**Background**

An operator of automated handling machines runs its own vertical lift axes and repairs them in its own workshop. It needs a servo motor with a planetary gearbox, holding brake and position feedback as one unit. A stopped axis stops a line, so worn units must be exchangeable one at a time.

**Goals**

- Ratio 10:1; 4.65 N m rated and 13.95 N m peak at the output; 600 rpm; motor power 300 W.
- Carry a 500 N belt pull at the middle of the output shaft.
- With power off, hold 9 N m at the output.
- Backlash at most 8 arcmin; feedback steps of 0.01 degree or finer at the output.
- Feedback unit, brake and gearbox can each be replaced without opening the winding space.

**Constraints**

- Volume: 1,000 a year.
- Machine side: 60 mm square flange, pilot 50 h7 x 2.5 mm, four M5 screws on a 70 mm circle, put in from the motor's side. Shaft 16 mm, 24.5 mm out of the flange, key 5 x 5 x 18.
- Motor and gearbox meet at a NEMA 23 face with a plain 9.525 mm shaft, 20.6 mm long.
- Room: a 70 mm square well, 310 mm deep behind the mounting face. Connectors may stand out on one side, to 75 mm from the axis. Mass at most 3.5 kg.
- Supply: 230 V three-phase servo drive, 2 A continuous and 6 A peak; 24 V for the brake; 5 V for the feedback, with commutation signals.
- The plant's cables end in MIL-DTL-26482 bayonet plugs: 14-12 for power, 12-3 for the brake, 14-19 for feedback.
- IP54, 0 to 40 °C.
- The maker is a small motor and gear shop. It has no tooth honing or nitriding of its own, and special tools must be shared between pieces where they can be.

The designer's answer:

**What the lift axis asks**

At 10:1 the motor turns at 6,000 rpm. With 93 % gear efficiency it must give 0.5 N m rated and 1.5 N m peak: 1.5 x 10 x 0.93 = 13.95 N m. Its power is 0.5 x 628 = 314 W. The second load case is the 500 N belt pull, 12.25 mm out from the flange, and the third is the load that hangs on the axis with the power off.

I stack everything on one axis: gearhead, motor, brake, encoder. The well is narrow and deep, so length is what I can spend.

**Ten to one inside a 60 mm flange**

Two gear stages would allow a thicker sun, but they double the planets and needle bearings that the operator has to keep alive. I take one stage: sun 11, planets 44 and ring 99 teeth, module 0.5, so 1 + 99/11 = 10.

Eleven teeth is few. At this module twelve would need a 108-tooth ring with roots at about 55 mm, and with a 1.6 mm wall it would be 58 mm outside. The mounting screws come in from behind, so the housing's corners are notched, and the notches come within 28.5 mm of the axis. That ring doesn't fit; the 53.5 mm one does. I shift the sun's teeth by +0.4 against undercut, and planets and ring by -0.4.

As 110 doesn't divide by three, the planets stand 37, 36 and 37 mesh steps apart. The sun sits on a slender 4.5 mm neck and centres itself between them. At peak each mesh carries 1,500 / (3 x 2.75) = 182 N.

Sun and planets are hobbed from 16MnCr5 and case hardened. The ring is broached in tempered 42CrMo4 and not quenched afterwards, so it stays round. It is pressed into the aluminium housing, and two pins take its torque.

Backlash comes from 0.02 mm off the planets' teeth and 0.006 mm of play on graded pins: 0.026 / 13.75 is 6.5 arcmin.

**Keeping the belt's pull out of the teeth**

With both output bearings ahead of the planets, a pull on the shaft would tilt the carrier toward the ring. I make shaft and carrier one piece and run it between a 6203 in front and a 6903 behind, with centres 33.7 mm apart. The pull acts 18.25 mm beyond the front bearing, so that one carries 771 N and the rear one 271 N. Bending at the 17 mm seat is 19 MPa. At peak torque the key's flank in the pulley sees 1,744 N on 13 x 2 mm, or 67 MPa.

The 6203 ends flush with the flange, and its 17 mm seat with it. With the bearing 1.5 mm further forward and a shoulder to keep a pulley off the pilot, the shaft's first 4 mm would be 17 mm thick, and a pulley would have only 20.5 mm of seat. So the pulley is locked by its own set screw on the key, 1 mm clear of the pilot.

Both bearings go in from the rear, so the whole carrier comes out that way once the red input housing is off. A picked shim takes up the end play. Each of the three gearhead housings is turned from 6061-T6 square bar. In the output and input housings the bearing seats are bored in one chucking with the surfaces that centre these two on each other.

**A joint that a fitter can undo**

A sun cut on the motor shaft would be stiffer, but then no standard NEMA 23 motor could replace this one. A key would work loose under reversing. I use a slit hub on a slit sleeve, closed by one M4 screw that is reached through a plugged hole in the adapter. I estimate that it holds 7 N m against the motor's 1.5. The hub has its own 6902 bearing, so the gearhead is complete without its motor.

**The motor**

The stator is 150 laminations of 0.5 mm, 75 mm long, with nine tooth coils of 26 turns. A distributed winding would have longer end turns, and the motor is already the longest section. I estimate 0.27 N m per ampere, which means 1.9 A rated and 5.6 A at peak, less than a tenth inside the drive's 2 and 6 A. Hot magnets give less torque, so the currents must be measured hot; if they are too high, the coils need more turns.

Three six-pole ring magnets leave a 0.45 mm air gap. Nine slots and six poles cog every 20 degrees, so the poles are skewed by 20 degrees over the stack. The steel core grows by about 0.026 mm when 110 K warmer (12e-6 x 20 x 110) and the rings hardly grow, so they sit in a silicone glue line with 0.1 mm of play on the diameter.

The front bearing locates the rotor. The rear one slides, pushed by a wave washer. The motor flange is 9.5 mm thick, so that the shaft's 10 mm journal ends inside it. From a 6.5 mm flange the journal would stand out 3 mm, and another gearbox would have to clamp beyond that.

**Brake and encoder at the fast end**

A brake on the output would need the full holding torque. On the motor shaft a bought 1.1 N m spring-applied brake, 45 mm across, holds 1.1 x 10 = 11 N m. The price is that the load then hangs on clamp, sun and planets. It drops if one of them fails, or when a fitter takes the brake out or parts motor and gearhead. Before it carries a load, the lift must get a second brake on the carriage itself, which grips with the power off or at overspeed and can stop the falling load; for a fitter's work the carriage must be propped as well.

The encoder also sits on the motor shaft: 1,000 lines x 4 x 10 gives 40,000 counts an output turn, or 0.009 degree. It can't see the gearhead's backlash. It is a hollow-shaft unit with its own bearings, so a fitter never sets an optical gap. A plate between brake and encoder keeps out most of the lining dust.

**Housings, leads and seals**

Motor body and brake housing are cut from one extruded 6063-T6 section, so one die serves both. Its screw ports stay as extruded, and its fluted corners let the four motor screws in from behind. The end plates are turned from 6061-T6. The rear cover is a deep cup with sloping walls, which I have gravity die cast in A356 with 3 degrees of draft. Laminations need a progressive die at 150,000 a year, and the two end insulators need a mould.

Each connector stands on its own milled block, and its leads go straight through the wall underneath. No lead passes from one section to the next. Five O-rings seal the motor's joints, one seals the gear chamber, and gaskets lie under and over each block. At the output shaft the bearing's own lip is the seal.

**Building and mending it**

The stator is bonded into the body. The rotor goes in with its front flange, then the rear plate, and four long M3 screws tie these together. Brake, brake housing, encoder plate, encoder and cover follow from the rear. The gearhead is built separately and goes on last.

The four cover screws hold cover, encoder plate and brake housing against the rear plate. Taking them out leaves the winding space shut.

**Check against the brief**

- Ratio: met, 10:1.
- Torque, 600 rpm and 300 W: at peak the shaft sees 17 MPa of torsion and the key 67 MPa, against yields above 300, and the clamp holds an estimated 7 N m against 1.5. The sun's life isn't shown. The motor's torque rests on an estimated constant, so these are to be tested, with the currents drawn from the drive.
- Belt pull of 500 N: met. With 771 N on it (500 x 51.95 / 33.7), the 6203, rated 9,500 N, lasts (9,500 / 771)³ = 1,870 million turns, or 52,000 h at 600 rpm.
- Holding 9 N m: met, 11 N m. It doesn't hold the 13.95 N m peak.
- Stopping the load if clamp, sun or planets fail: missed. The second brake on the carriage has still to be worked out, from the carriage's mass and speed, the way it may fall and the guide that the brake can grip, all of which the operator has to give. The model doesn't have it.
- Backlash of 8 arcmin: 6.5 as calculated. It depends on graded pins and finished teeth, so it is to be tested.
- Feedback: met, 0.009 degree.
- Depth, width and connectors: met. It is 279 mm behind the face, 60.15 mm across over the label, and 65.4 mm from axis to connector end. The plant's plugs reach past 75 mm once mated; the operator has yet to confirm room for them.
- Plugs, 24 V and 5 V supplies: met as given; the encoder has commutation tracks.
- Machine side: met, with a 60 mm flange, 50 x 2.5 mm pilot, four 5.5 mm holes on 70 mm and a 5 x 5 x 18 key. The shaft is 16 mm thick over all the 24.5 mm that it stands out of the flange.
- NEMA 23 face: met. The motor shaft is plain from the face on and stands out 20.6 mm.
- Mass: about 3.1 kg of the 3.5 allowed, 1.0 for the gearhead and 2.1 for the motor with brake; met by estimate, to be weighed.
- Separate replacement: met. The gearhead needs only hand tools. The brake's two leads must be unsoldered before its housing comes off, and after work on brake or encoder the encoder must be timed again with a phase powered.
- IP54 and 40 °C: to be tested. A 130 °C switch guards the winding. The adapter's two joints have no seal in the model yet and need one first.
- 1,000 a year: not shown; the shop's hours have to be worked out.

The sun is the weakest piece. I estimate up to 1,440 MPa on its flanks as hobbed and about 1,000 with honed lead relief, against some 1,500 for case-hardened teeth. Its root stress, and its life under the lift's duty, must be worked out before release. Honing the sun and planets and nitriding the ring have to be bought outside to keep a single stage, and shops for both have still to be found.

design.py (build123d, millimetres) builds the pieces and their assembly, and ends with product, the parts list, where each made piece names the folder of its shop programs. Its other words: bodies: what moves as one, the first standing still; joins: how the copies of a body hold; joints: a tree, each at 0 in the pose drawn; couples: gears, screws, belts and cables; cables: drawn only; order: each copy with the way it comes from, and how far; show: about six seconds of the product at work; stands: false if it is held, hung or bolted down; mounted: what a wall, door or bench holds; planet: wheels on a carrier; in_place: wound, tied or threaded where it sits; yearly: how many are made in a year; spec: the ratings, loads, sizes and flows of such a product; drives: what moves each axis; tools: tool points with their payload. Part 1 of 3:

FILE: design.py
"""Servo actuator: NEMA 23 brushless motor with holding brake and encoder on a 60 mm planetary gearhead, 10:1."""

import math

from build123d import *


# ---- The stack, from the rear cover up ----
COVER_H = 29.5
PLATE_T = 6
BRAKE_HOUSING_L = 34.5
BODY_L = 110
FLANGE_T = 9.5  # takes in the motor shaft's front journal
ADAPTER_L = 30
INPUT_L = 15
OUTPUT_L = 38.5
Z_ENCODER_PLATE = COVER_H
Z_BRAKE_HOUSING = Z_ENCODER_PLATE + PLATE_T
Z_REAR_PLATE = Z_BRAKE_HOUSING + BRAKE_HOUSING_L
Z_BODY = Z_REAR_PLATE + PLATE_T
Z_FLANGE = Z_BODY + BODY_L
Z_ADAPTER = Z_FLANGE + FLANGE_T
Z_INPUT = Z_ADAPTER + ADAPTER_L
Z_OUTPUT = Z_INPUT + INPUT_L
Z_FACE = Z_OUTPUT + OUTPUT_L

# ---- Fits and edges ----
LEAD_IN = 0.5
EDGE = 0.3
SLIP = 0.04  # play of a spigot in its bore
PRESS = 0.02  # interference of a small press fit
RING_PRESS = 0.05  # of the ring gear in aluminium: still tight 60 K warmer
BEARING_FIT = 0.01  # interference on a ball bearing's ring; the bearings have C3 clearance
CLOSE = 0.01  # play of what a clamp or set screw takes up, and of a bearing that slides into its seat
BOND = 0.05  # play of a bonded seat

# ---- Standard parts ----
PITCH = {2.5: 0.45, 3: 0.5, 4: 0.7}
CLEARANCE = {2.5: 2.7, 3: 3.3, 4: 4.5}
COUNTERBORE = {3: (6, 3.3), 4: (7.5, 4.2)}  # diameter, depth
CAP_HEAD = {3: (5.5, 2.5), 4: (7, 3)}  # ISO 4762: head, hexagon key
PAN_HEAD = {2.5: (5, 2.1), 3: (5.6, 2.4)}  # ISO 7045: head, height
LOW_HEAD = (2.8, 2.5)  # DIN 7984 M4: height, hexagon key
LOCK_WASHER = {3: (5.6, 1), 4: (7, 1.2)}  # DIN 7980: outside, side of the square section
SERRATED_WASHER = (2.7, 5.5, 0.4)  # DIN 6798 A for M2.5, pressed flat
OUTPUT_BEARING = (17, 40, 12)  # 6203: bore, outside, width
SNAP_GROOVE, SNAP_RING = (38.1, 2.06, 1.35), (44.6, 1.12, 4)  # ISO 464, of the 6203 NR: diameter, place, width; outside, thickness, gap
CARRIER_BEARING = (17, 30, 7)  # 6903
HUB_BEARING = (15, 28, 7)  # 6902
FRONT_BEARING = (10, 26, 8)  # 6000
REAR_BEARING = (10, 22, 6)  # 6900
NEEDLE_BEARING, NEEDLE_D, NEEDLE_WALL, NEEDLE_COUNT = (8, 12, 8), 1.5, 0.5, 15  # HK0808
SHAFT_CLIP = {8: (7.6, 0.8, 3.2, 1.5, 1.2), 10: (9.6, 1, 3.3, 1.8, 1.5), 15: (14.3, 1, 2.2, 2.2, 1.2)}  # DIN 471: groove, thickness, lug, back, eye; the 15 has low lugs, which clear the bore circlip round it
BORE_CLIP = {26: (27.2, 1.2, 4.7, 2.8, 2), 28: (29.4, 1.2, 4.8, 2.9, 2)}  # DIN 472, the same
CLIP_PLAY = 0.1
SEAL_SINK, SEAL_T, RACE_DEPTH = 0.3, 0.7, 0.5  # of the ball bearings
TERMINAL_T, TERMINAL_L, TERMINAL_BARREL, TERMINAL_CRIMP = 0.75, 9, 3.3, 4.8  # M3 ring terminal
UPRIGHT_AT, UPRIGHT_H = 4.8, 6  # the barrel of the right-angle one
ROLL_PIN_D, ROLL_PIN_L, LONG_ROLL_PIN_L, STATOR_PIN_L = 2, 10, 16, 4  # ISO 8752
ROLL_PIN_HOLE = 5.5  # depth

# ---- Gearhead, outside ----
GEARHEAD_W = 60
GEARHEAD_CORNER_D = 79.5
BOLT_CIRCLE = 70
BOLT_XY = BOLT_CIRCLE / 2 * math.cos(math.radians(45))
MOUNT_HOLE = 5.5
EAR_T = 9
NOTCH_AT, NOTCH_R = 17.5, 9
PILOT_D, PILOT_H = 50, 2.5  # output pilot, 50 h7
BEARING_SINK = PILOT_H  # the output bearing ends flush with the flange, and its seat on the shaft with it
SHAFT_D, SHAFT_OUT = 16, 24.5
SEAT_EDGE = 0.1  # of the bearing seats
SHAFT_DISH_D, SHAFT_DISH = 7, 0.5
OUTPUT_KEY = (5, 18, 3)  # DIN 6885 A: width, length, seat depth
KEY_END = 1.5
OUTPUT_ANGLE = 50
ACCESS_D, ACCESS_X, ACCESS_Z = 10, 12, 10  # in line with the clamp screw
ACCESS_WAY, ACCESS_DEPTH = 7.5, 20.5  # passes the screw's head
PLUG_L, PLUG_SINK, PLUG_WALL, PLUG_STEM, PLUG_GRIP = 5, 3, 1.5, 2.5, 0.3  # the plug is pushed down onto the hole's shoulder
PRY_Y, PRY_W, PRY_L, PRY_H = 15.5, 7, 4, 1.5

# ---- Gearing ----
MODULE, PRESSURE_ANGLE = 0.5, 20
SUN_TEETH, PLANET_TEETH, PLANETS = 11, 44, 3
RING_TEETH = SUN_TEETH + 2 * PLANET_TEETH
RATIO = 1 + RING_TEETH / SUN_TEETH
MESH_STEP = 360 / (SUN_TEETH + RING_TEETH)  # a planet meshes with both sun and ring only at whole steps
PLANET_ANGLES = [MESH_STEP * round(360 * k / PLANETS / MESH_STEP) for k in range(PLANETS)]  # 37, 36 and 37 steps apart; the floating sun loads them alike within 3 %
SHIFT = 0.4  # on the sun, and taken off planets and ring
BACKLASH, NEEDLE_PLAY = 0.02, 0.006  # off the planets' teeth, and on the graded pins: together 6.5 arcmin at the output
RING_CLOSURE = 0.01  # the ring's gaps are broached so much wider, and close by as much when it is pressed in
CASE_DEPTH = 0.08  # on sun and planets: 0.16 x module, which leaves the tips a tough core
TOOTH_H, ROOT_ROUND = 2.25 * MODULE, 0.3 * MODULE
ORBIT = MODULE * (SUN_TEETH + PLANET_TEETH) / 2
SUN_TIP_D = MODULE * (SUN_TEETH + 2 + 2 * SHIFT)
PLANET_TIP_D = MODULE * (PLANET_TEETH + 2 - 2 * SHIFT)
RING_TIP_D = MODULE * (RING_TEETH - 1.6 - 2 * SHIFT)  # the tips are shortened, to clear the planets' root fillets
RING_ROOT_D = MODULE * (RING_TEETH + 2.5 - 2 * SHIFT)
FACE_W, TOOTH_END = 8, 0.5  # the entry ends of all teeth are chamfered, to slide into mesh
RING_D, RING_W, RING_SINK, RING_PLAY = 53.5, 15, 20.5, 0.2
RING_COLLAR, RING_NOTCH = (50.5, 3), 2.5  # bore and length of the ring's plain end; depth of its two notches
RING_PIN_R, RING_PIN_OUT, RING_PIN_HOLE = 25.6, 2, 8.5
CASE_BORE, CASE_PLAY, CASE_SEAL_BORE, CASE_GROOVE_D = 54, 0.02, 51.5, 51.6  # the input housing's spigot and its O-ring
CHAMBER_D = 46
CASE_SCREW_XY, CASE_TAP = (26, 14.5), 9.5
CARRIER_D, CARRIER_T, CARRIER_BACK_T = 43, 6, 5
WINDOW_W, WINDOW_FLOOR, SUN_WAY_D, SUN_RELIEF = 27.5, 2, 10, 2  # the sun's way runs on past its end
THRUST_WASHER, SHIM = (8, 14, 0.5), (17, 24, 1)  # DIN 988; the shim is picked so that the output bearings have no end play
PLANET_PLAY = 0.2
CAGE_H = FACE_W + 2 * THRUST_WASHER[2] + PLANET_PLAY
PLANET_PIN_D, PLANET_PIN_L = 8, 20  # pressed into both plates, and shut in between bearing spacer and shim
SPACER_D, SPACER_L = 21.5, 3  # leaves room for a puller behind the bearing
# The carrier runs between its two bearings, so a pull on the shaft doesn't push the planets into the ring. With the input housing off, it is pushed out to the rear.
Z_OUTPUT_BEARING = Z_FACE + PILOT_H - BEARING_SINK - OUTPUT_BEARING[2]
Z_SNAP_RING = Z_OUTPUT_BEARING + SNAP_GROOVE[1]
Z_CARRIER = Z_OUTPUT_BEARING - SPACER_L - CARRIER_T
Z_CAGE = Z_CARRIER - CAGE_H
Z_PLANET = Z_CAGE + (CAGE_H - FACE_W) / 2
Z_SHIM = Z_CAGE - CARRIER_BACK_T - SHIM[2]
Z_CARRIER_BEARING = Z_SHIM - CARRIER_BEARING[2]
Z_RING = Z_OUTPUT + RING_SINK - RING_W

# ---- Input side of the gearhead ----
ADAPTER_BORE, ADAPTER_WALL = 42, 3.5
CORNER_TAP, MOTOR_TAP = 10.5, 10.5
INPUT_SPIGOT_L, INPUT_LIP_D = 4, 25
HUB_D, HUB_CLAMP_L, HUB_NECK_D, HUB_NECK_L, HUB_L = 34, 12, 18, 13, 34.5
SLEEVE_D, SLIT = 14, 1
SAW_D, SAW_STOP = 40, 9  # the slitting saw and where its centre stops
CLAMP_SEAT, CLAMP_SEAT_D = 5, 8  # the screw is class 12.9, at 3.7 N m: the clamp then holds 7 N m
CROSS_CUT_X, SHAFT_ROOM = -3, (10.2, 17.2)  # where the cut behind the jaws ends; the room for the motor shaft's end
BALANCE_FLAT, BALANCE_ANGLE = 2.35, 160  # against the screw's seat and the slits
STEM_D, STEM_L, SUN_COLLAR_D, SUN_COLLAR_T, SUN_W = 7, 8.5, 9, 0.8, 8.5
SUN_NECK_D, SUN_NECK_R = 4.5, 1.5  # a slender neck lets the sun centre itself between the planets
Z_HUB = Z_ADAPTER + ACCESS_Z - HUB_CLAMP_L / 2
Z_HUB_BEARING = Z_HUB + HUB_CLAMP_L + HUB_NECK_L
Z_SUN = Z_HUB + HUB_L
SUN_TOP = Z_PLANET + (FACE_W + SUN_W) / 2 - Z_SUN

# ---- Motor, outside ----
MOTOR_W = 57
LOBE, LOBE_R, FLUTE_R = 17.5, 4, 6
FLANGE_R = 6
NEMA_HOLES, NEMA_PILOT_D, NEMA_PILOT_H = 47.14, 38.1, 2.3  # NEMA 23 face
MOTOR_SHAFT_D, MOTOR_SHAFT_OUT = 9.525, 20.6  # NEMA 23 with the 3/8 inch shaft
PORT_FAR, PORT_NEAR = MOTOR_W / 2 - LOBE_R, LOBE - LOBE_R  # a screw port lies in each lobe corner
PORT_D = 3.6  # the ports stay as extruded, so they take the coarse clearance of ISO 273 for M3
COVER_W, COVER_LOBE, COVER_R, COVER_DRAFT = 55, 10.8, 4, 3
COVER_FLANGE_T, COVER_EDGE_R = 7, 1
COVER_PAD_X = 27
COVER_SPOT = 0.5  # depth of the screws' spot faces

# ---- Motor, inside ----
PROFILE_BORE, MOTOR_BORE = 47, 50
SPIGOT_L, SPIGOT_ROOM = 4.5, 5
SEAL_BORE, SEAL_CORD, SEAL_GROOVE_D, SEAL_GROOVE_W, SEAL_AT = 47.5, 1.5, 47.6, 2, 2.2
CLOCK_PINS = [(7.5, 26.2), (-7.5, -26.2)]
LAMINATION_T, LAMINATIONS, STATOR_BORE, STATOR_SEAT = 0.5, 150, 26, 23
SLOTS, TOOTH_W, SLOT_MOUTH, SLOT_INNER_R, SLOT_OUTER_R, SLOT_CORNER = 9, 4.6, 2.2, 14.2, 22, 0.6
INTERLOCK_D, INTERLOCK_H, INTERLOCK_R = 2, 0.25, 22.3  # half-shears, by which the die presses the sheets into a stack
INDEX_W, INDEX_R, STATOR_PIN_R, STATOR_PIN_UP = 2.1, 24.2, 24, 6  # a notch clocks the stack in the winder, and on a pin in the body
STACK_L = LAMINATIONS * LAMINATION_T
INSULATOR_D, INSULATOR_BORE, INSULATOR_T, INSULATOR_PLAY = 46, 26.5, 2, 0.1  # carries the end turns over the teeth; the liners' ends locate it
INSULATOR_RELIEF = (42, 0.3)  # its rim is thinner on both faces, to clear the interlocks either way up
LINER_T, LINER_OUT, WEDGE_W = 0.25, INSULATOR_T, 4.4  # the liners end flush with the insulators, and a wedge shuts each slot's mouth
TURNS, WIRE_D, NEEDLE_LANE = 26, 0.6, SLOT_MOUTH  # 7.4 mm2 of wire in a coil side of 14; the 1.8 winding needle passes between the coils
COIL_BUILD, COIL_SPAN, BUS_RING = 3.5, (14.4, 20), (35, 42, 1.5)
END_TURN = INSULATOR_T + COIL_BUILD
CORE_D, MAGNET_D, MAGNETS, POLES = 20, 25.1, 3, 6
MAGNET_SKEW = 360 / math.lcm(SLOTS, POLES)  # the poles wind by one cogging period over the stack's length, which cancels the cogging
MAGNET_L = STACK_L / MAGNETS
MAGNET_BOND = 0.1  # play for an elastic glue line: the shaft grows with heat and the rings don't
CORE_COLLAR_D, CORE_COLLAR_T, SHOULDER_D = 21.5, 1.5, 13
FRONT_LIP_D, FRONT_LIP_T = 22, 4.8
REAR_POCKET, REAR_HOLE_D = 8, 16
WAVE_WASHER, WAVE_PRESS = (17.8, 21.6, 0.3, 1.2), 0.3  # bore, outside, sheet, working height; how far it is drawn into the bearing
TIE_SCREW_L, TIE_THREAD_L = 120, 18
TIE_SINK = 6.3  # depth of the tie screws' counterbores in the flange
CENTRE_HOLE_D = 2.5
EARTH_XY, PLATE_TAP = (0, -17), 6.5
THERMAL_SWITCH, THERMAL_SWITCH_ANGLE = (9.5, 4.5), 60  # diameter and height over its two insulating caps
Z_STATOR = Z_BODY + STATOR_SEAT
Z_STATOR_PIN = Z_STATOR + STATOR_PIN_UP
Z_BUS_RING = Z_STATOR - END_TURN - BUS_RING[2]
Z_FRONT_BEARING = Z_ADAPTER + NEMA_PILOT_H - FRONT_LIP_T - FRONT_BEARING[2]
Z_WAVE_WASHER = Z_BODY + SPIGOT_L - REAR_POCKET
Z_REAR_BEARING = Z_WAVE_WASHER + WAVE_WASHER[3]

# ---- Brake ----
BRAKE_D, BRAKE_L, BRAKE_PCD, BRAKE_BORE = 45, 23, 38, 15.5
BRAKE_FLANGE, BRAKE_DISC, BRAKE_ARMATURE, BRAKE_GAP, BRAKE_SLEEVE = 2, 4, 2.5, 0.15, 6
BRAKE_COIL, BRAKE_CHANNEL = (21, 31, 11), 6
BRAKE_SHAFT_D, BRAKE_HUB_D, BRAKE_HUB_L = 8, 13, 10
BRAKE_KEY = (2, 8, 1.2)  # DIN 6885 A
BRAKE_SCREW_ANGLE = 60
BRAKE_SPRING, BRAKE_POCKET = (4, 0.6, 9), (4.2, 9)  # outside, wire, coils: 14 long when free, 21 N as fitted; pocket and its depth
Z_BRAKE = Z_REAR_PLATE - SPIGOT_L
Z_BRAKE_HUB = Z_BRAKE - BRAKE_FLANGE - BRAKE_HUB_L

# ---- Encoder and cover ----
# A hollow-shaft encoder on bearings of its own: its optical gap is set by its maker, and its flex mount takes up the motor's length tolerances and growth.
# To time U, V and W, lock the rotor on a phase, turn the open collar to the edge of U, tighten its set screws, and trim in the mount's slots.
ENCODER_D, ENCODER_H, ENCODER_STAND = 31, 12, 1.5
ENCODER_SHAFT_D, ENCODER_SEAT_L, ENCODER_HUB_D, ENCODER_COLLAR_D, ENCODER_COLLAR_L = 6.35, 19, 10, 13, 5
ENCODER_PLAY, ENCODER_RIM_T, SET_SCREW_L = 0.1, 0.6, 3
ENCODER_PCD, ENCODER_TRIM, ENCODER_TAP = 40, 15, 7  # the slots allow 15 degrees each way
FLEX_T, FLEX_W, FLEX_BORE, FLEX_KNEE, FLEX_D = 0.2, 17, 14, 16, 46.5
SOCKET_X, FEEDBACK_WAYS = 10.5, 14
TONGUE_L, TONGUE_H, GRIP_L, GRIP_H = 3, 1.9, 2, 2.7  # the encoder's plug, 1 mm pitch
LEAD_BEND = 3.2  # of the feedback leads behind their plug
DUST_GAP, PLATE_RECESS_D = 0.6, 35
COVER_WALL, COVER_ROOM_D, COVER_FILLET = 3, 47, 1.5
Z_ENCODER = Z_ENCODER_PLATE - SPIGOT_L
Z_ROTOR = Z_ENCODER + 1 - ENCODER_SEAT_L
ROTOR_L = Z_ADAPTER + MOTOR_SHAFT_OUT - Z_ROTOR

# ---- Connectors: MIL-DTL-26482 box receptacles with solder contacts ----
SHELL_14 = (28.5, 23, 22.2)  # flange, hole spacing, shell
SHELL_12 = (26, 20.6, 19.05)
SHELL_L, SHELL_FLANGE_T, SHELL_REAR = 11, 1.6, 5
BLOCK_L, BLOCK_R = 23, 2.5
BLOCK_POCKET, BLOCK_FLOOR, BLOCK_TAP, BLOCK_SCREW_Y = 21, 5, 7, 7.5
BOND_XY = (-6.8, 0)  # the large blocks' own earth screw, on a seat that is left bare
SEAT_HOLES_END = 17.5  # from the axis
LEAD_HOLE, LEAD_DROP = 9, 3  # the leads pass a little behind the block's middle
GROMMET_BORE, GROMMET_L, GROMMET_FLANGE = 8, 10.5, (10.5, 1)
GASKET_T, GASKET_FITTED = 0.8, 0.65
BLOCK_GAP = 0.5  # between the coated feedback block and the encoder plate, which overhangs it
Z_POWER, Z_BRAKE_PLUG, Z_FEEDBACK = 96.5, 55.5, COVER_H - BLOCK_GAP - SHELL_14[0] / 2

# ---- Labels, blank ----
NAMEPLATE, Z_NAMEPLATE = (25.5, 37.5, 2.5), 98.5  # width, height, corner
SERIAL_LABEL, SERIAL_LABEL_X = (36, 8.5, 1.5), 4
LABEL_T = 0.15

UP = (Align.CENTER, Align.CENTER, Align.MIN)
DOWN = (Align.CENTER, Align.CENTER, Align.MAX)
FLIP = Rot(180, 0, 0)


def corners(x, y):
    """Four places, mirrored about both axes."""
    return [(x, y), (-x, y), (-x, -y), (x, -y)]


def on_circle(radius, angles):
    return [(radius * math.cos(math.radians(a)), radius * math.sin(math.radians(a))) for a in angles]


def around(radius, count, start=0):
    """Evenly spaced places on a circle."""
    return on_circle(radius, [start + 360 * k / count for k in range(count)])


TIE_PORTS = corners(PORT_FAR, PORT_NEAR)
COVER_PORTS = corners(PORT_NEAR, PORT_FAR)
RING_PINS = [(RING_PIN_R, 0), (-RING_PIN_R, 0)]
INTERLOCKS = around(INTERLOCK_R, 3, 360 / SLOTS)
BRAKE_SCREWS = around(BRAKE_PCD / 2, 3, BRAKE_SCREW_ANGLE)
BRAKE_SPRINGS = around(BRAKE_PCD / 2, 6, BRAKE_SCREW_ANGLE / 2)
BLOCK_SCREWS = [(0, BLOCK_SCREW_Y), (0, -BLOCK_SCREW_Y)]
LEAD_XY = (LEAD_DROP, 0)
ENCODER_SCREWS = around(ENCODER_PCD / 2, 2, 90)


def stepped(start, *steps):
    """A turned outline as (diameter, z) points, rising from z = start. Each step is (diameter, z of its end, chamfer at its start, chamfer at its end); a bore's chamfers are negative."""
    points = []
    for d, end, first, last in steps:
        points += [(d - 2 * first, start), (d, start + abs(first))] if first else [(d, start)]
        points += [(d, end - abs(last)), (d - 2 * last, end)] if last else [(d, end)]
        start = end
    return [p for p, before in zip(points, [None] + points) if before is None or math.dist(p, before) > 1e-6]


def section(outside, bore=None):
    """The half section between two turned outlines, to revolve about z."""
    bore = bore or [(0, outside[0][1]), (0, outside[-1][1])]
    with BuildSketch(Plane.XZ) as half:
        Polygon(*[(d / 2, z) for d, z in outside + bore[::-1]], align=None)
    return half.sketch


def groove(inner, outer, z, width):
    """Cuts a ring from z upward out of the piece being built."""
    revolve(section(stepped(z, (outer, z + width, 0, 0)), stepped(z, (inner, z + width, 0, 0))), Axis.Z, mode=Mode.SUBTRACT)


def clip_groove(table, d, z, way):
    """A circlip's groove as (bottom diameter, lower flank, width): the ring bears on the flank at z and lies toward way."""
    bottom, thick = table[d][:2]
    return bottom, z if way > 0 else z - thick - CLIP_PLAY, thick + CLIP_PLAY


def tap_drill_depth(size, depth):
    return depth + 3 * PITCH[size]


def tapped_hole(size, depth):
    """A blind thread, with its deeper core hole, at each current place."""
    Cylinder(size / 2, depth, align=DOWN, mode=Mode.SUBTRACT)
    Cylinder((size - PITCH[size]) / 2, tap_drill_depth(size, depth), align=DOWN, mode=Mode.SUBTRACT)


def hole(d, depth):
    Cylinder(d / 2, depth, align=DOWN, mode=Mode.SUBTRACT)


def broken_edge(d):
    """Chamfers the mouth of a hole at each current place."""
    Cone(d / 2, d / 2 + EDGE, EDGE, align=DOWN, mode=Mode.SUBTRACT)


def on_top(z, places):
    return Locations(*[Pos(x, y, z) for x, y in places])


def underneath(z, places):
    return Locations(*[Pos(x, y, z) * FLIP for x, y in places])


def side_face(x, z):
    """A connector's seat: its z points along +x, its y along +y."""
    return Plane(origin=(x, 0, z), x_dir=(0, 0, -1), z_dir=(1, 0, 0))


def cross_corners(half_x, half_y, lobe_x, lobe_y, lobe_r, flute_r):
    """The corners (x, y, radius) of a square with fluted corners, anticlockwise."""
    quarter = [(half_x, lobe_y, lobe_r), (lobe_x, lobe_y, flute_r), (lobe_x, half_y, lobe_r)]
    half = quarter + [(-x, y, r) for x, y, r in quarter[::-1]]
    return half + [(-x, -y, r) for x, y, r in half]


def rounded(points, z=0):
    """An outline through corners (x, y, radius), at height z."""
    with BuildSketch() as outline:
        Polygon(*[(x, y) for x, y, r in points], align=None)
        for x, y, r in points:
            fillet(outline.vertices().sort_by_distance((x, y, 0))[0], r)
    return Pos(0, 0, z) * outline.sketch


MOTOR_OUTLINE = cross_corners(MOTOR_W / 2, MOTOR_W / 2, LOBE, LOBE, LOBE_R, FLUTE_R)
COVER_OUTLINE = cross_corners(MOTOR_W / 2, COVER_W / 2, COVER_LOBE, LOBE, COVER_R, COVER_R)
FLANGE_OUTLINE = [(x, y, FLANGE_R) for x, y in corners(MOTOR_W / 2, MOTOR_W / 2)]


def gear_flank(teeth, shift, low, high, thinning=0):
    """An involute flank from radius low to high, as (radius, angle from the tooth's middle)."""
    pressure = math.radians(PRESSURE_ANGLE)
    pitch_r = MODULE * teeth / 2
    base_r = pitch_r * math.cos(pressure)
    half = (MODULE * (math.pi / 2 + 2 * shift * math.tan(pressure)) - thinning) / (2 * pitch_r) + math.tan(pressure) - pressure
    start = max(low, base_r)
    flank = [(low, half)] if low < base_r else []
    for k in range(4):
        r = start + (high - start) * k / 3
        roll = math.acos(base_r / r)
        flank.append((r, half - math.tan(roll) + roll))
    return flank


def gear_flanks(teeth, flank):
    """The rising and the falling flank of every tooth in turn, as (x, y) points; the first tooth lies on +x."""
    sides = []
    for k in range(teeth):
        middle = 2 * math.pi * k / teeth
        sides.append([(r * math.cos(middle - a), r * math.sin(middle - a)) for r, a in flank])
        sides.append([(r * math.cos(middle + a), r * math.sin(middle + a)) for r, a in flank[::-1]])
    return sides


def gear_outline(teeth, flank, z=0, hobbed=True):
    """Hobbed teeth have round roots."""
    sides = [[Vector(x, y) for x, y in side] for side in gear_flanks(teeth, flank)]
    flanks = [Edge.make_spline(side) for side in sides]
    roots = around(flank[0][0] - ROOT_ROUND, teeth, 180 / teeth)
    lands = [
        Edge.make_three_point_arc(side[-1], roots[k // 2], following[0]) if hobbed and k % 2 else Edge.make_line(side[-1], following[0])
        for k, (side, following) in enumerate(zip(sides, sides[1:] + sides[:1]))
    ]
    with BuildSketch(Plane.XY.offset(z)) as outline:
        make_face(flanks + lands)
    return outline.sketch


SUN_FLANK = gear_flank(SUN_TEETH, SHIFT, SUN_TIP_D / 2 - TOOTH_H + ROOT_ROUND, SUN_TIP_D / 2)
PLANET_FLANK = gear_flank(PLANET_TEETH, -SHIFT, PLANET_TIP_D / 2 - TOOTH_H + ROOT_ROUND, PLANET_TIP_D / 2, BACKLASH)
RING_FLANK = gear_flank(RING_TEETH, -SHIFT, RING_TIP_D / 2, RING_ROOT_D / 2, -RING_CLOSURE)  # of its gaps


# ================= Gearhead =================

OUTPUT_OUTSIDE = stepped(0, (GEARHEAD_CORNER_D, OUTPUT_L, 0, EDGE), (PILOT_D, OUTPUT_L + PILOT_H, 0, EDGE))
OUTPUT_BORE = stepped(
    0,
    (CASE_BORE, Z_RING - Z_OUTPUT, -LEAD_IN, (CASE_BORE - RING_D) / 2),
    (RING_D, RING_SINK, 0, 0),
    (CHAMBER_D, Z_SNAP_RING + SNAP_RING[1] - Z_OUTPUT, 0, 0),
    (OUTPUT_BEARING[1] - BEARING_FIT, OUTPUT_L + PILOT_H, -EDGE, -BEARING_SINK),
)


def square_off():
    """The four flats of a gearhead housing."""
    Box(GEARHEAD_W, GEARHEAD_W, 4 * OUTPUT_L, mode=Mode.INTERSECT)


def make_output_housing():
    """Spigot bore, ring gear seat and bearing seat narrow toward the front, so that one chucking bores them all."""
    with BuildPart() as housing:
        revolve(section(OUTPUT_OUTSIDE, OUTPUT_BORE), Axis.Z)
        square_off()
        with BuildSketch():  # corner notches: room for the mounting screws
            with Locations(*corners(NOTCH_AT + GEARHEAD_W / 4, NOTCH_AT + GEARHEAD_W / 4)):
                RectangleRounded(GEARHEAD_W / 2, GEARHEAD_W / 2, NOTCH_R)
        extrude(amount=OUTPUT_L - EAR_T, mode=Mode.SUBTRACT)
        with on_top(OUTPUT_L, corners(BOLT_XY, BOLT_XY)):
            hole(MOUNT_HOLE, EAR_T)
            broken_edge(MOUNT_HOLE)
        with underneath(0, corners(*CASE_SCREW_XY)):
            tapped_hole(3, CASE_TAP)
        with underneath(RING_SINK, RING_PINS):
            hole(ROLL_PIN_D, RING_PIN_HOLE)
    return housing.part


OUTPUT_SHAFT_TOP = Z_FACE + SHAFT_OUT - Z_CARRIER
OUTPUT_SEAT_TOP = Z_OUTPUT_BEARING + OUTPUT_BEARING[2] - Z_CARRIER
OUTPUT_SEAT_D = OUTPUT_BEARING[0] + BEARING_FIT
CARRIER_BACK = -CAGE_H - CARRIER_BACK_T
OUTPUT_SHAFT_END = Z_CARRIER_BEARING - Z_CARRIER
OUTPUT_SHAFT_OUTSIDE = stepped(
    OUTPUT_SHAFT_END,
    (OUTPUT_SEAT_D, CARRIER_BACK, LEAD_IN, 0),
    (CARRIER_D, CARRIER_T, EDGE, EDGE),
    (OUTPUT_SEAT_D, OUTPUT_SEAT_TOP, 0, SEAT_EDGE),
    (SHAFT_D, OUTPUT_SHAFT_TOP, 0, LEAD_IN),
)
SUN_WAY = stepped(OUTPUT_SHAFT_END, (SUN_WAY_D, SUN_RELIEF, -LEAD_IN, 0))
OUTPUT_KEYSEAT = (OUTPUT_KEY[0] - PRESS, *OUTPUT_KEY[1:])  # P9
OUTPUT_KEY_Z = OUTPUT_SHAFT_TOP - KEY_END - OUTPUT_KEY[1] / 2


def key_plane(shaft_d, key, z):
    """The floor of a keyseat on the +x side, with its x along the shaft."""
    return side_face(shaft_d / 2 - key[2], z)


def make_output_shaft():
    """Shaft and planet cage in one piece, with a journal at each end; z = 0 is the front wall of the windows."""
    with BuildPart() as shaft:
        revolve(section(OUTPUT_SHAFT_OUTSIDE), Axis.Z)
        revolve(section(SUN_WAY), Axis.Z, mode=Mode.SUBTRACT)
        for angle in PLANET_ANGLES:  # the planets go in from the side
            with BuildSketch(Plane.YZ.rotated((0, 0, angle)).offset(WINDOW_FLOOR)):
                with Locations((0, -CAGE_H / 2)):
                    SlotOverall(WINDOW_W, CAGE_H)
            extrude(amount=CARRIER_D / 2, mode=Mode.SUBTRACT)
        with on_top(CARRIER_T, on_circle(ORBIT, PLANET_ANGLES)):
            hole(PLANET_PIN_D, CARRIER_T - CARRIER_BACK)
        with BuildSketch(key_plane(SHAFT_D, OUTPUT_KEY, OUTPUT_KEY_Z)):
            SlotOverall(OUTPUT_KEYSEAT[1], OUTPUT_KEYSEAT[0])
        extrude(amount=OUTPUT_KEY[2], mode=Mode.SUBTRACT)
        with Locations((0, 0, OUTPUT_SHAFT_TOP)):
            hole(SHAFT_DISH_D, SHAFT_DISH)
    return shaft.part


SPACER_OUTSIDE = stepped(0, (SPACER_D, SPACER_L, 0, EDGE))
SPACER_BORE = stepped(0, (OUTPUT_BEARING[0] + 0.1, SPACER_L, -LEAD_IN, 0))


def make_bearing_spacer():
    with BuildPart() as spacer:
        revolve(section(SPACER_OUTSIDE, SPACER_BORE), Axis.Z)
    return spacer.part


RING_OUTSIDE = stepped(0, (RING_D + RING_PRESS, RING_W, EDGE, LEAD_IN))
RING_BORE = stepped(0, (RING_TIP_D - 0.1, RING_W - RING_COLLAR[1], -TOOTH_END, 0), (RING_COLLAR[0], RING_W, 0, 0))


def make_ring_gear():
    """The teeth run on behind the planets, which are in mesh before the output bearing reaches its seat; two notches take the torque."""
    with BuildPart() as ring:
        revolve(section(RING_OUTSIDE, RING_BORE), Axis.Z)
        extrude(gear_outline(RING_TEETH, RING_FLANK, hobbed=False), amount=RING_W, dir=(0, 0, 1), mode=Mode.SUBTRACT)
        with Locations((0, 0, RING_W)):
            Box(2 * RING_D, ROLL_PIN_D, RING_NOTCH, align=DOWN, mode=Mode.SUBTRACT)
    return ring.part


PLANET_OUTSIDE = stepped(0, (PLANET_TIP_D, FACE_W, TOOTH_END, TOOTH_END))
PLANET_BORE = stepped(0, (NEEDLE_BEARING[1] - PRESS, FACE_W, -EDGE, -EDGE))


def cut_teeth(teeth, flank, z, width):
    """Hobs the tooth gaps into the blank being built."""
    with BuildSketch(Plane.XY.offset(z)) as gaps:
        Circle(MODULE * teeth)
        add(gear_outline(teeth, flank), mode=Mode.SUBTRACT)
    extrude(gaps.sketch, amount=width, dir=(0, 0, 1), mode=Mode.SUBTRACT)


def make_planet():
    with BuildPart() as planet:
        revolve(section(PLANET_OUTSIDE, PLANET_BORE), Axis.Z)
        cut_teeth(PLANET_TEETH, PLANET_FLANK, 0, FACE_W)
    return planet.part


SUN_BLANK = stepped(-STEM_L, (STEM_D + PRESS, 0, LEAD_IN, 0), (SUN_COLLAR_D, SUN_COLLAR_T, 0, 0), (SUN_NECK_D, SUN_TOP - SUN_W, 0, 0), (SUN_TIP_D, SUN_TOP, 0, TOOTH_END))


def make_sun_gear():
    """Cut on its own stem, with a neck for the hob to run out; z = 0 is the collar's seat."""
    # The honed flanks fall away by 0.003 toward the neck, against the wind-up at peak torque; they are drawn straight
    with BuildPart() as sun:
        revolve(section(SUN_BLANK), Axis.Z)
        fillet(sun.edges().filter_by(GeomType.CIRCLE).filter_by_position(Axis.Z, SUN_COLLAR_T, SUN_COLLAR_T).sort_by(SortBy.RADIUS)[0], SUN_NECK_R)
        cut_teeth(SUN_TEETH, SUN_FLANK, SUN_TOP - SUN_W, SUN_W)
    return sun.part


HUB_OUTSIDE = stepped(0, (HUB_D, HUB_CLAMP_L, LEAD_IN, LEAD_IN), (HUB_NECK_D, HUB_CLAMP_L + HUB_NECK_L, 0, 0), (HUB_BEARING[0], HUB_L, 0, EDGE))  # the sun's stem swells the bearing seat by 0.01
HUB_BORE = stepped(0, (SLEEVE_D, HUB_CLAMP_L + SLIT / 2, -LEAD_IN, 0), (*SHAFT_ROOM, 0, 0), (STEM_D, HUB_L, -EDGE, -EDGE))
HUB_GROOVE = clip_groove(SHAFT_CLIP, HUB_BEARING[0], Z_HUB_BEARING + HUB_BEARING[2] - Z_HUB, 1)
SAW_Z = HUB_CLAMP_L + SLIT / 2 - SAW_D / 2


def make_clamp_hub():
    with BuildPart() as hub:
        revolve(section(HUB_OUTSIDE, HUB_BORE), Axis.Z)
        bottom, z, width = HUB_GROOVE
        groove(bottom, HUB_D, z, width)
        with Locations((CROSS_CUT_X, 0, HUB_CLAMP_L)):  # a cross cut frees the two jaws from the neck
            Box(HUB_D, HUB_D, SLIT, align=(Align.MIN, Align.CENTER, Align.MIN), mode=Mode.SUBTRACT)
        with BuildSketch(Plane.XZ):  # the slit between the jaws
            with Locations((SAW_STOP + HUB_D / 2, SAW_Z)):
                SlotCenterToCenter(HUB_D, SAW_D)
        extrude(amount=SLIT / 2, both=True, mode=Mode.SUBTRACT)
        with BuildSketch(Plane.XZ.offset(CLAMP_SEAT)):  # an open seat for the screw's head
            with Locations((ACCESS_X + HUB_D / 2, HUB_CLAMP_L / 2)):
                SlotCenterToCenter(HUB_D, CLAMP_SEAT_D)
        extrude(amount=HUB_D / 2, mode=Mode.SUBTRACT)
        with Locations(Pos(ACCESS_X, -HUB_D / 2, HUB_CLAMP_L / 2) * Rot(90, 0, 0)):
            hole(CLEARANCE[4], HUB_D / 2)
            hole(4, HUB_D)
        with Locations(Rot(0, 0, BALANCE_ANGLE) * Pos(HUB_D / 2 - BALANCE_FLAT, 0, 0)):
            Box(HUB_D, HUB_D, HUB_CLAMP_L, align=(Align.MIN, Align.CENTER, Align.MIN), mode=Mode.SUBTRACT)
    return hub.part


SLEEVE_OUTSIDE = stepped(0, (SLEEVE_D - CLOSE, HUB_CLAMP_L, 0, LEAD_IN))
SLEEVE_BORE = stepped(0, (MOTOR_SHAFT_D, HUB_CLAMP_L, -LEAD_IN, 0))


def make_clamp_sleeve():
    with BuildPart() as sleeve:
        revolve(section(SLEEVE_OUTSIDE, SLEEVE_BORE), Axis.Z)
        Box(SLEEVE_D, SLIT, HUB_CLAMP_L, align=(Align.MIN, Align.CENTER, Align.MIN), mode=Mode.SUBTRACT)
    return sleeve.part


INPUT_TOP = Z_RING - RING_PLAY - Z_INPUT
INPUT_OUTSIDE = stepped(-INPUT_SPIGOT_L, (ADAPTER_BORE - SLIP, 0, LEAD_IN, 0), (GEARHEAD_CORNER_D, INPUT_L, 0, 0), (CASE_BORE - CASE_PLAY, INPUT_TOP, 0, LEAD_IN))
INPUT_BORE = stepped(
    -INPUT_SPIGOT_L,
    (INPUT_LIP_D, Z_HUB_BEARING - Z_INPUT, 0, 0),
    (HUB_BEARING[1] - BEARING_FIT, Z_CARRIER_BEARING - Z_INPUT, 0, -SEAT_EDGE),
    (CARRIER_BEARING[1] + CLOSE, Z_SHIM - Z_INPUT, 0, -LEAD_IN),
    (CHAMBER_D, INPUT_TOP, 0, 0),
)
INPUT_GROOVE = clip_groove(BORE_CLIP, HUB_BEARING[1], Z_HUB_BEARING + HUB_BEARING[2] - Z_INPUT, 1)
INPUT_SEAL = (CASE_GROOVE_D, INPUT_L + SEAL_AT - SEAL_GROOVE_W / 2, SEAL_GROOVE_W)


def make_input_housing():
    """Carries the hub's bearing and the carrier's rear one; both seats and the spigot are cut in one chucking."""
    with BuildPart() as housing:
        revolve(section(INPUT_OUTSIDE, INPUT_BORE), Axis.Z)
        square_off()
        groove(INPUT_LIP_D, *INPUT_GROOVE)
        bottom, z, width = INPUT_SEAL
        groove(bottom, CASE_BORE, z, width)
        with on_top(INPUT_L, corners(BOLT_XY, BOLT_XY)):
            hole(CLEARANCE[4], INPUT_L)
            hole(*COUNTERBORE[4])
            broken_edge(COUNTERBORE[4][0])
        with underneath(0, corners(*CASE_SCREW_XY)):
            hole(CLEARANCE[3], INPUT_L)
            hole(*COUNTERBORE[3])
    return housing.part


ADAPTER_OUTSIDE = stepped(0, (GEARHEAD_CORNER_D, ADAPTER_L, EDGE, 0))
ADAPTER_INSIDE = stepped(0, (NEMA_PILOT_D + SLIP, ADAPTER_WALL, -LEAD_IN, 0), (ADAPTER_BORE, ADAPTER_L, 0, -LEAD_IN))


def make_motor_adapter():
    with BuildPart() as adapter:
        revolve(section(ADAPTER_OUTSIDE, ADAPTER_INSIDE), Axis.Z)
        square_off()
        with on_top(ADAPTER_L, corners(BOLT_XY, BOLT_XY)):
            tapped_hole(4, CORNER_TAP)
        with underneath(0, corners(NEMA_HOLES / 2, NEMA_HOLES / 2)):
            tapped_hole(4, MOTOR_TAP)
        with Locations(Pos(ACCESS_X, -GEARHEAD_W / 2, ACCESS_Z) * Rot(90, 0, 0)):
            hole(ACCESS_WAY, ACCESS_DEPTH)
            hole(ACCESS_D, PLUG_SINK + PLUG_L)
            broken_edge(ACCESS_D)
        with BuildSketch():  # pry slot, to part motor and gearhead
            with Locations((-GEARHEAD_W / 2, PRY_Y)):
                SlotOverall(2 * PRY_L, PRY_W)
        extrude(amount=PRY_H, mode=Mode.SUBTRACT)
    return adapter.part


# ================= Motor =================

SPIGOT_D = MOTOR_BORE - SLIP
PLATE_BLANK_D = 65  # the end plates are turned round, then milled to the motor's outline
FLANGE_BLANK_D = 80  # the flange likewise


def seal_groove(z):
    """An O-ring's groove as (bottom diameter, lower flank, width), centred on z."""
    return SEAL_GROOVE_D, z - SEAL_GROOVE_W / 2, SEAL_GROOVE_W


def cut_seal_grooves(grooves):
    for bottom, z, width in grooves:
        groove(bottom, MOTOR_BORE, z, width)


def trim_to(outline):
    extrude(rounded(outline), amount=FLANGE_T + SPIGOT_L, both=True, mode=Mode.INTERSECT)


FLANGE_OUTSIDE = stepped(-SPIGOT_L, (SPIGOT_D, 0, LEAD_IN, 0), (FLANGE_BLANK_D, FLANGE_T, 0, 0), (NEMA_PILOT_D, FLANGE_T + NEMA_PILOT_H, 0, EDGE))
FLANGE_BORE = stepped(-SPIGOT_L, (FRONT_BEARING[1] - BEARING_FIT, FLANGE_T + NEMA_PILOT_H - FRONT_LIP_T, -EDGE, 0), (FRONT_LIP_D, FLANGE_T + NEMA_PILOT_H, 0, 0))
FLANGE_GROOVE = clip_groove(BORE_CLIP, FRONT_BEARING[1], Z_FRONT_BEARING - Z_FLANGE, -1)
FLANGE_SEALS = [seal_groove(-SEAL_AT)]


def make_motor_flange():
    with BuildPart() as flange:
        revolve(section(FLANGE_OUTSIDE, FLANGE_BORE), Axis.Z)
        trim_to(FLANGE_OUTLINE)
        cut_seal_grooves(FLANGE_SEALS)
        groove(FRONT_LIP_D, *FLANGE_GROOVE)
        with underneath(0, corners(NEMA_HOLES / 2, NEMA_HOLES / 2)):
            hole(CLEARANCE[4], FLANGE_T)
        with on_top(FLANGE_T, TIE_PORTS):
            hole(CLEARANCE[3], FLANGE_T)
            hole(COUNTERBORE[3][0], TIE_SINK)
        with underneath(0, CLOCK_PINS):
            hole(ROLL_PIN_D, FLANGE_T)
    return flange.part


def motor_profile():
    """The extruded section of motor body and brake housing."""
    outline = rounded(MOTOR_OUTLINE)
    with BuildSketch() as profile:
        add(outline)
        Circle(PROFILE_BORE / 2, mode=Mode.SUBTRACT)
        with Locations(*TIE_PORTS, *COVER_PORTS):
            Circle(PORT_D / 2, mode=Mode.SUBTRACT)
    return profile.sketch


def connector_seat(x, z):
    """Lead hole and two threads through the wall under a connector block."""
    wall = x - SEAT_HOLES_END
    with Locations(side_face(x, z)):
        with Locations(LEAD_XY):
            hole(LEAD_HOLE, wall)
        with Locations(*BLOCK_SCREWS):
            hole(3, wall)


def clock_pin_holes(length):
    with on_top(length, CLOCK_PINS):
        hole(ROLL_PIN_D, ROLL_PIN_HOLE)
    with underneath(0, CLOCK_PINS):
        hole(ROLL_PIN_D, ROLL_PIN_HOLE)


BODY_BORE = stepped(0, (MOTOR_BORE, SPIGOT_ROOM, -LEAD_IN, 0), (PROFILE_BORE, STATOR_SEAT, 0, 0), (MOTOR_BORE, BODY_L, 0, -LEAD_IN))
BRAKE_HOUSING_BORE = stepped(0, (MOTOR_BORE, BRAKE_HOUSING_L, -LEAD_IN, -LEAD_IN))


def make_motor_body():
    with BuildPart() as body:
        extrude(motor_profile(), amount=BODY_L)
        revolve(section(BODY_BORE), Axis.Z, mode=Mode.SUBTRACT)
        clock_pin_holes(BODY_L)
        connector_seat(MOTOR_W / 2, Z_POWER - Z_BODY)
        with Locations(side_face(MOTOR_W / 2, Z_STATOR_PIN - Z_BODY)):  # under the power block
            hole(ROLL_PIN_D, MOTOR_W / 2 - STATOR_PIN_R)
    return body.part


def make_brake_housing():
    with BuildPart() as housing:
        extrude(motor_profile(), amount=BRAKE_HOUSING_L)
        revolve(section(BRAKE_HOUSING_BORE), Axis.Z, mode=Mode.SUBTRACT)
        clock_pin_holes(BRAKE_HOUSING_L)
        connector_seat(MOTOR_W / 2, Z_BRAKE_PLUG - Z_BRAKE_HOUSING)
    return housing.part


PLATE_TOP = PLATE_T + SPIGOT_L
PLATE_OUTSIDE = stepped(-SPIGOT_L, (SPIGOT_D, 0, LEAD_IN, 0), (PLATE_BLANK_D, PLATE_T, 0, 0), (SPIGOT_D, PLATE_TOP, 0, LEAD_IN))
PLATE_SEALS = [seal_groove(-SEAL_AT), seal_groove(PLATE_T + SEAL_AT)]
REAR_PLATE_BORE = stepped(-SPIGOT_L, (REAR_HOLE_D, PLATE_TOP - REAR_POCKET, 0, 0), (REAR_BEARING[1] + SLIP / 2, PLATE_TOP, 0, -EDGE))  # the outer ring slides on the wave washer
ENCODER_PLATE_BORE = stepped(-SPIGOT_L, (BRAKE_SHAFT_D + DUST_GAP, PLATE_T - 1, -EDGE, 0), (PLATE_RECESS_D, PLATE_TOP, 0, -EDGE))


def plate_features():
    """What the two bare plates share: outline, seals and clocking pins."""
    trim_to(MOTOR_OUTLINE)
    cut_seal_grooves(PLATE_SEALS)
    with on_top(PLATE_T, CLOCK_PINS):
        hole(ROLL_PIN_D, PLATE_T)


def make_rear_plate():
    with BuildPart() as plate:
        revolve(section(PLATE_OUTSIDE, REAR_PLATE_BORE), Axis.Z)
        plate_features()
        with underneath(0, TIE_PORTS + COVER_PORTS):
            hole(3, PLATE_T)
        with underneath(-SPIGOT_L, BRAKE_SCREWS):
            tapped_hole(3, PLATE_TAP)
        with on_top(PLATE_TOP, [EARTH_XY]):
            tapped_hole(3, PLATE_TAP)
    return plate.part


def make_encoder_plate():
    with BuildPart() as plate:
        revolve(section(PLATE_OUTSIDE, ENCODER_PLATE_BORE), Axis.Z)
        plate_features()
        with underneath(0, COVER_PORTS):
            hole(CLEARANCE[3], PLATE_T)
        with underneath(-SPIGOT_L, ENCODER_SCREWS):
            tapped_hole(2.5, ENCODER_TAP)
    return plate.part


def slot_corners():
    """The stator slot on +x, between parallel-sided teeth, as corners (x, y, radius); its mouth runs into the bore."""
    half_pitch = math.pi / SLOTS
    wall = [(r, half_pitch - math.asin(TOOTH_W / 2 / r)) for r in (SLOT_INNER_R, SLOT_OUTER_R)]
    (x0, y0), (x1, y1) = [(r * math.cos(a), r * math.sin(a)) for r, a in wall]
    side = [(STATOR_BORE / 2 - 1, SLOT_MOUTH / 2, 0), (x0, SLOT_MOUTH / 2, 0), (x0, y0, SLOT_CORNER), (x1, y1, SLOT_CORNER)]
    return [(x, -y, r) for x, y, r in side] + side[::-1]


def stator_slot():
    with BuildSketch() as slot:
        Polygon(*[(x, y) for x, y, r in slot_corners()], align=None)
        fillet([slot.vertices().sort_by_distance((x, y, 0))[0] for x, y, r in slot_corners() if r], SLOT_CORNER)
    return slot.sketch


def make_lamination():
    """A tooth and the index notch lie on +x."""
    slot = stator_slot()
    with BuildPart() as lamination:
        with BuildSketch():
            Circle((MOTOR_BORE - BOND) / 2)
            Circle(STATOR_BORE / 2, mode=Mode.SUBTRACT)
            with PolarLocations(0, SLOTS, 180 / SLOTS):
                add(slot, mode=Mode.SUBTRACT)
            with Locations((INDEX_R + INDEX_W / 2, 0)):
                SlotCenterToCenter(INDEX_W, INDEX_W, mode=Mode.SUBTRACT)
        extrude(amount=LAMINATION_T)
        with on_top(LAMINATION_T, INTERLOCKS):
            Cylinder((INTERLOCK_D + PRESS) / 2, INTERLOCK_H, align=UP)
        with underneath(0, INTERLOCKS):
            hole(INTERLOCK_D, INTERLOCK_H)
    return lamination.part


def make_slot_liner():
    """Lines the slot on +x and is open at its mouth; z = 0 is the stack's rear face."""
    outline = rounded([corner for corner in slot_corners() if corner[2]])
    with BuildPart() as liner:
        with BuildSketch(Plane.XY.offset(-LINER_OUT)):
            add(outline)
            offset(amount=-LINER_T, mode=Mode.SUBTRACT)
            Rectangle(SLOT_INNER_R + SLOT_OUTER_R, SLOT_MOUTH, mode=Mode.SUBTRACT)
        extrude(amount=STACK_L + 2 * LINER_OUT)
    return liner.part


def make_end_insulator():
    """Covers the teeth at one end of the stack; a tooth lies on +x."""
    slot = offset(stator_slot(), INSULATOR_PLAY, kind=Kind.INTERSECTION)
    relief_d, relief = INSULATOR_RELIEF
    outside = stepped(0, (relief_d, relief, 0, 0), (INSULATOR_D, INSULATOR_T - relief, 0, 0), (relief_d, INSULATOR_T, 0, 0))
    with BuildPart() as insulator:
        revolve(section(outside, stepped(0, (INSULATOR_BORE, INSULATOR_T, 0, 0))), Axis.Z)
        with BuildSketch():
            with PolarLocations(0, SLOTS, 180 / SLOTS):
                add(slot)
        extrude(amount=INSULATOR_T, dir=(0, 0, 1), mode=Mode.SUBTRACT)
    return insulator.part

def make_slot_wedge():
    """Lies on the lips of the liner on +x, under its two coils; z = 0 is the stack's rear face."""
    lips = min(x for x, y, r in slot_corners() if r) + LINER_T
    with BuildPart() as wedge:
        with Locations((lips, 0, -LINER_OUT)):
            Box(LINER_T, WEDGE_W, STACK_L + 2 * LINER_OUT, align=(Align.MIN, Align.CENTER, Align.MIN))
    return wedge.part


def make_winding():
    """Nine tooth coils over the slot liners and end insulators, joined at the rear by the ring of their interconnections; z = 0 is the stack's rear face."""
    half_pitch = math.pi / SLOTS
    with BuildPart() as coil:
        for x in COIL_SPAN:
            width = 2 * x * math.tan(half_pitch) - NEEDLE_LANE / math.cos(half_pitch)
            with BuildSketch(Plane.YZ.offset(x)):
                with Locations((0, STACK_L / 2)):
                    RectangleRounded(width, STACK_L + 2 * END_TURN, COIL_BUILD)
        loft()
        with Locations((0, 0, STACK_L / 2)):
            Box(MOTOR_BORE, TOOTH_W + 2 * LINER_T, STACK_L + 2 * LINER_OUT, mode=Mode.SUBTRACT)
    with BuildPart() as winding:
        with PolarLocations(0, SLOTS):
            add(coil.part)
        with BuildSketch(Plane.XY.offset(Z_BUS_RING - Z_STATOR)):
            Circle(BUS_RING[1] / 2)
            Circle(BUS_RING[0] / 2, mode=Mode.SUBTRACT)
        extrude(amount=BUS_RING[2] + 0.5)
    return winding.part


ENCODER_SEAT_D, JOURNAL_D, DRIVE_END_D = ENCODER_SHAFT_D - CLOSE, FRONT_BEARING[0] + BEARING_FIT, MOTOR_SHAFT_D - CLOSE
ROTOR_OUTSIDE = stepped(
    0,
    (ENCODER_SEAT_D, ENCODER_SEAT_L, EDGE, 0),
    (BRAKE_SHAFT_D, Z_BRAKE_HUB + BRAKE_HUB_L - Z_ROTOR, EDGE, 0),
    (JOURNAL_D, Z_REAR_BEARING + REAR_BEARING[2] - Z_ROTOR, EDGE, 0),
    (SHOULDER_D, Z_STATOR - CORE_COLLAR_T - Z_ROTOR, 0, 0),
    (CORE_COLLAR_D, Z_STATOR - Z_ROTOR, EDGE, 0),
    (CORE_D - MAGNET_BOND, Z_STATOR + STACK_L - Z_ROTOR, 0, LEAD_IN),
    (SHOULDER_D, Z_FRONT_BEARING - Z_ROTOR, 0, 0),
    (JOURNAL_D, Z_ADAPTER - Z_ROTOR, 0, (JOURNAL_D - DRIVE_END_D) / 2),
    (DRIVE_END_D, ROTOR_L, 0, LEAD_IN),
)
ROTOR_GROOVES = [clip_groove(SHAFT_CLIP, BRAKE_SHAFT_D, Z_BRAKE_HUB - Z_ROTOR, -1), clip_groove(SHAFT_CLIP, FRONT_BEARING[0], Z_FRONT_BEARING + FRONT_BEARING[2] - Z_ROTOR, 1)]
BRAKE_KEY_Z = Z_BRAKE_HUB + BRAKE_HUB_L / 2 - Z_ROTOR


def make_rotor_shaft():
    with BuildPart() as shaft:
        revolve(section(ROTOR_OUTSIDE), Axis.Z)
        for bottom, z, width in ROTOR_GROOVES:
            groove(bottom, CORE_D, z, width)
        with BuildSketch(key_plane(BRAKE_SHAFT_D, BRAKE_KEY, BRAKE_KEY_Z)):
            SlotOverall(BRAKE_KEY[1], BRAKE_KEY[0])
        extrude(amount=BRAKE_KEY[2], mode=Mode.SUBTRACT)
        with Locations(FLIP, Pos(0, 0, ROTOR_L)):  # 60 degree centres, for turning and grinding
            Cone(0, CENTRE_HOLE_D / 2, CENTRE_HOLE_D / 2 / math.tan(math.radians(30)), align=DOWN, mode=Mode.SUBTRACT)
    return shaft.part


def cover_casting(stock=0):
    """The rear cover as cast: a drafted cup under a flange of the motor's outline, with stock on its mouth."""
    lean, top, wall = math.tan(math.radians(COVER_DRAFT)), COVER_H + stock, COVER_WALL - 0.3
    outlines = (COVER_OUTLINE, MOTOR_OUTLINE, cross_corners(MOTOR_W, MOTOR_W, COVER_LOBE - wall, LOBE - wall, COVER_R, COVER_R + wall))
    cup, flange, lining = [offset(rounded(outline, top), lean * stock) if stock else rounded(outline, top) for outline in outlines]
    with BuildPart() as room:
        extrude(lining, amount=top - COVER_WALL, dir=(0, 0, -1), taper=COVER_DRAFT)
        with Locations((0, 0, COVER_WALL)):
            Cone(COVER_ROOM_D / 2 - lean * (COVER_H - COVER_WALL), COVER_ROOM_D / 2 + lean * stock, top - COVER_WALL, align=UP, mode=Mode.INTERSECT)
        fillet(room.edges().group_by(Axis.Z)[0], COVER_FILLET)
    with BuildPart() as cover:
        extrude(cup, amount=top, dir=(0, 0, -1), taper=COVER_DRAFT)
        fillet(cover.edges().group_by(Axis.Z)[0], COVER_EDGE_R)
        extrude(flange, amount=COVER_FLANGE_T + stock, dir=(0, 0, -1), taper=COVER_DRAFT)
        add(room.part, mode=Mode.SUBTRACT)
    return cover.part


COVER_SEAT = stepped(COVER_H - SPIGOT_ROOM, (MOTOR_BORE, COVER_H, 0, -LEAD_IN))


def make_rear_cover():
    casting = cover_casting()
    with BuildPart() as cover:
        add(casting)
        revolve(section(COVER_SEAT), Axis.Z, mode=Mode.SUBTRACT)
        split(bisect_by=Plane.YZ.offset(COVER_PAD_X), keep=Keep.BOTTOM)
        with on_top(COVER_H, COVER_PORTS):
            hole(CLEARANCE[3], COVER_FLANGE_T)
        with underneath(COVER_H - COVER_FLANGE_T, COVER_PORTS):
            hole(COUNTERBORE[3][0], COVER_SPOT)
        connector_seat(COVER_PAD_X, Z_FEEDBACK)
    return cover.part


def connector_block(shell, earthed):
    width, spacing, _ = shell
    with BuildPart() as block:
        with BuildSketch():
            RectangleRounded(width, width, BLOCK_R)
        extrude(amount=BLOCK_L)
        with Locations((0, 0, BLOCK_L)):
            hole(BLOCK_POCKET, BLOCK_L - BLOCK_FLOOR)
        with on_top(BLOCK_FLOOR, [LEAD_XY]):
            hole(LEAD_HOLE, BLOCK_FLOOR)
        with on_top(BLOCK_FLOOR, BLOCK_SCREWS):
            hole(CLEARANCE[3], BLOCK_FLOOR)
        if earthed:
            with on_top(BLOCK_FLOOR, [BOND_XY]):
                hole(3, BLOCK_FLOOR)
        with on_top(BLOCK_L, corners(spacing / 2, spacing / 2)):
            tapped_hole(2.5, BLOCK_TAP)
    return block.part


def make_large_connector_block():
    return connector_block(SHELL_14, earthed=True)


def make_small_connector_block():
    return connector_block(SHELL_12, earthed=False)


# ================= Bought parts =================


def make_ring(bore, outside, height, edge=0):
    """Shims, washers, magnets and the brake's coil."""
    with BuildPart() as ring:
        revolve(section(stepped(0, (outside, height, edge, edge)), stepped(0, (bore, height, -edge, -edge))), Axis.Z)
    return ring.part


def race_diameters(bearing):
    """Outside of the inner ring and inside of the outer ring."""
    bore, outside, _ = bearing
    return bore + 0.32 * (outside - bore), outside - 0.2 * (outside - bore)


def make_inner_ring(bearing):
    bore, _, width = bearing
    with BuildPart() as ring:
        inner = race_diameters(bearing)[0]
        raceway = stepped(0, (inner, width / 3, 0, 0), (inner - 2 * RACE_DEPTH, 2 * width / 3, -RACE_DEPTH, -RACE_DEPTH), (inner, width, 0, 0))
        revolve(section(raceway, stepped(0, (bore, width, -EDGE, -EDGE))), Axis.Z)
    return ring.part


def make_outer_ring(bearing, open_face=0):
    """With the room of its seals, and the row of balls that runs in the inner ring's groove; open_face leaves the front seal's place free."""
    _, outside, width = bearing
    inner, race = race_diameters(bearing)
    lip, balls = inner + 0.1, inner + 0.1 - 2 * RACE_DEPTH
    room = stepped(0, (race, SEAL_SINK, 0, 0), (lip, width / 3 + 0.05, 0, 0), (balls, 2 * width / 3 - 0.05, -RACE_DEPTH, -RACE_DEPTH), (lip, width - SEAL_SINK - open_face, 0, 0), (race, width, 0, 0))
    with BuildPart() as ring:
        revolve(section(stepped(0, (outside, width, EDGE, EDGE)), room), Axis.Z)
    return ring.part


def make_output_outer_ring():
    """With the groove for its snap ring near the rear face."""
    ring = make_outer_ring(OUTPUT_BEARING, SEAL_T)
    with BuildPart() as grooved:
        add(ring)
        bottom, z, width = SNAP_GROOVE
        groove(bottom, SNAP_RING[0], z, width)
    return grooved.part


def make_snap_ring():
    outside, thick, gap = SNAP_RING
    with BuildPart() as ring:
        with BuildSketch():
            Circle(outside / 2)
            Circle(SNAP_GROOVE[0] / 2, mode=Mode.SUBTRACT)
            Rectangle(gap, outside, align=(Align.CENTER, Align.MAX), mode=Mode.SUBTRACT)
        extrude(amount=thick)
    return ring.part


def make_bearing_seal():
    inner, race = race_diameters(OUTPUT_BEARING)
    return make_ring(inner + 0.1, race, SEAL_T)


def make_needle_cup():
    bore, outside, width = NEEDLE_BEARING
    with BuildPart() as cup:
        Cylinder(outside / 2, width)
        fillet(cup.edges().filter_by(GeomType.CIRCLE), 0.8 * NEEDLE_WALL)
        Cylinder(outside / 2 - NEEDLE_WALL, width - 2 * NEEDLE_WALL, mode=Mode.SUBTRACT)
        Cylinder(bore / 2 + 0.2 * NEEDLE_D, width, mode=Mode.SUBTRACT)
    return cup.part
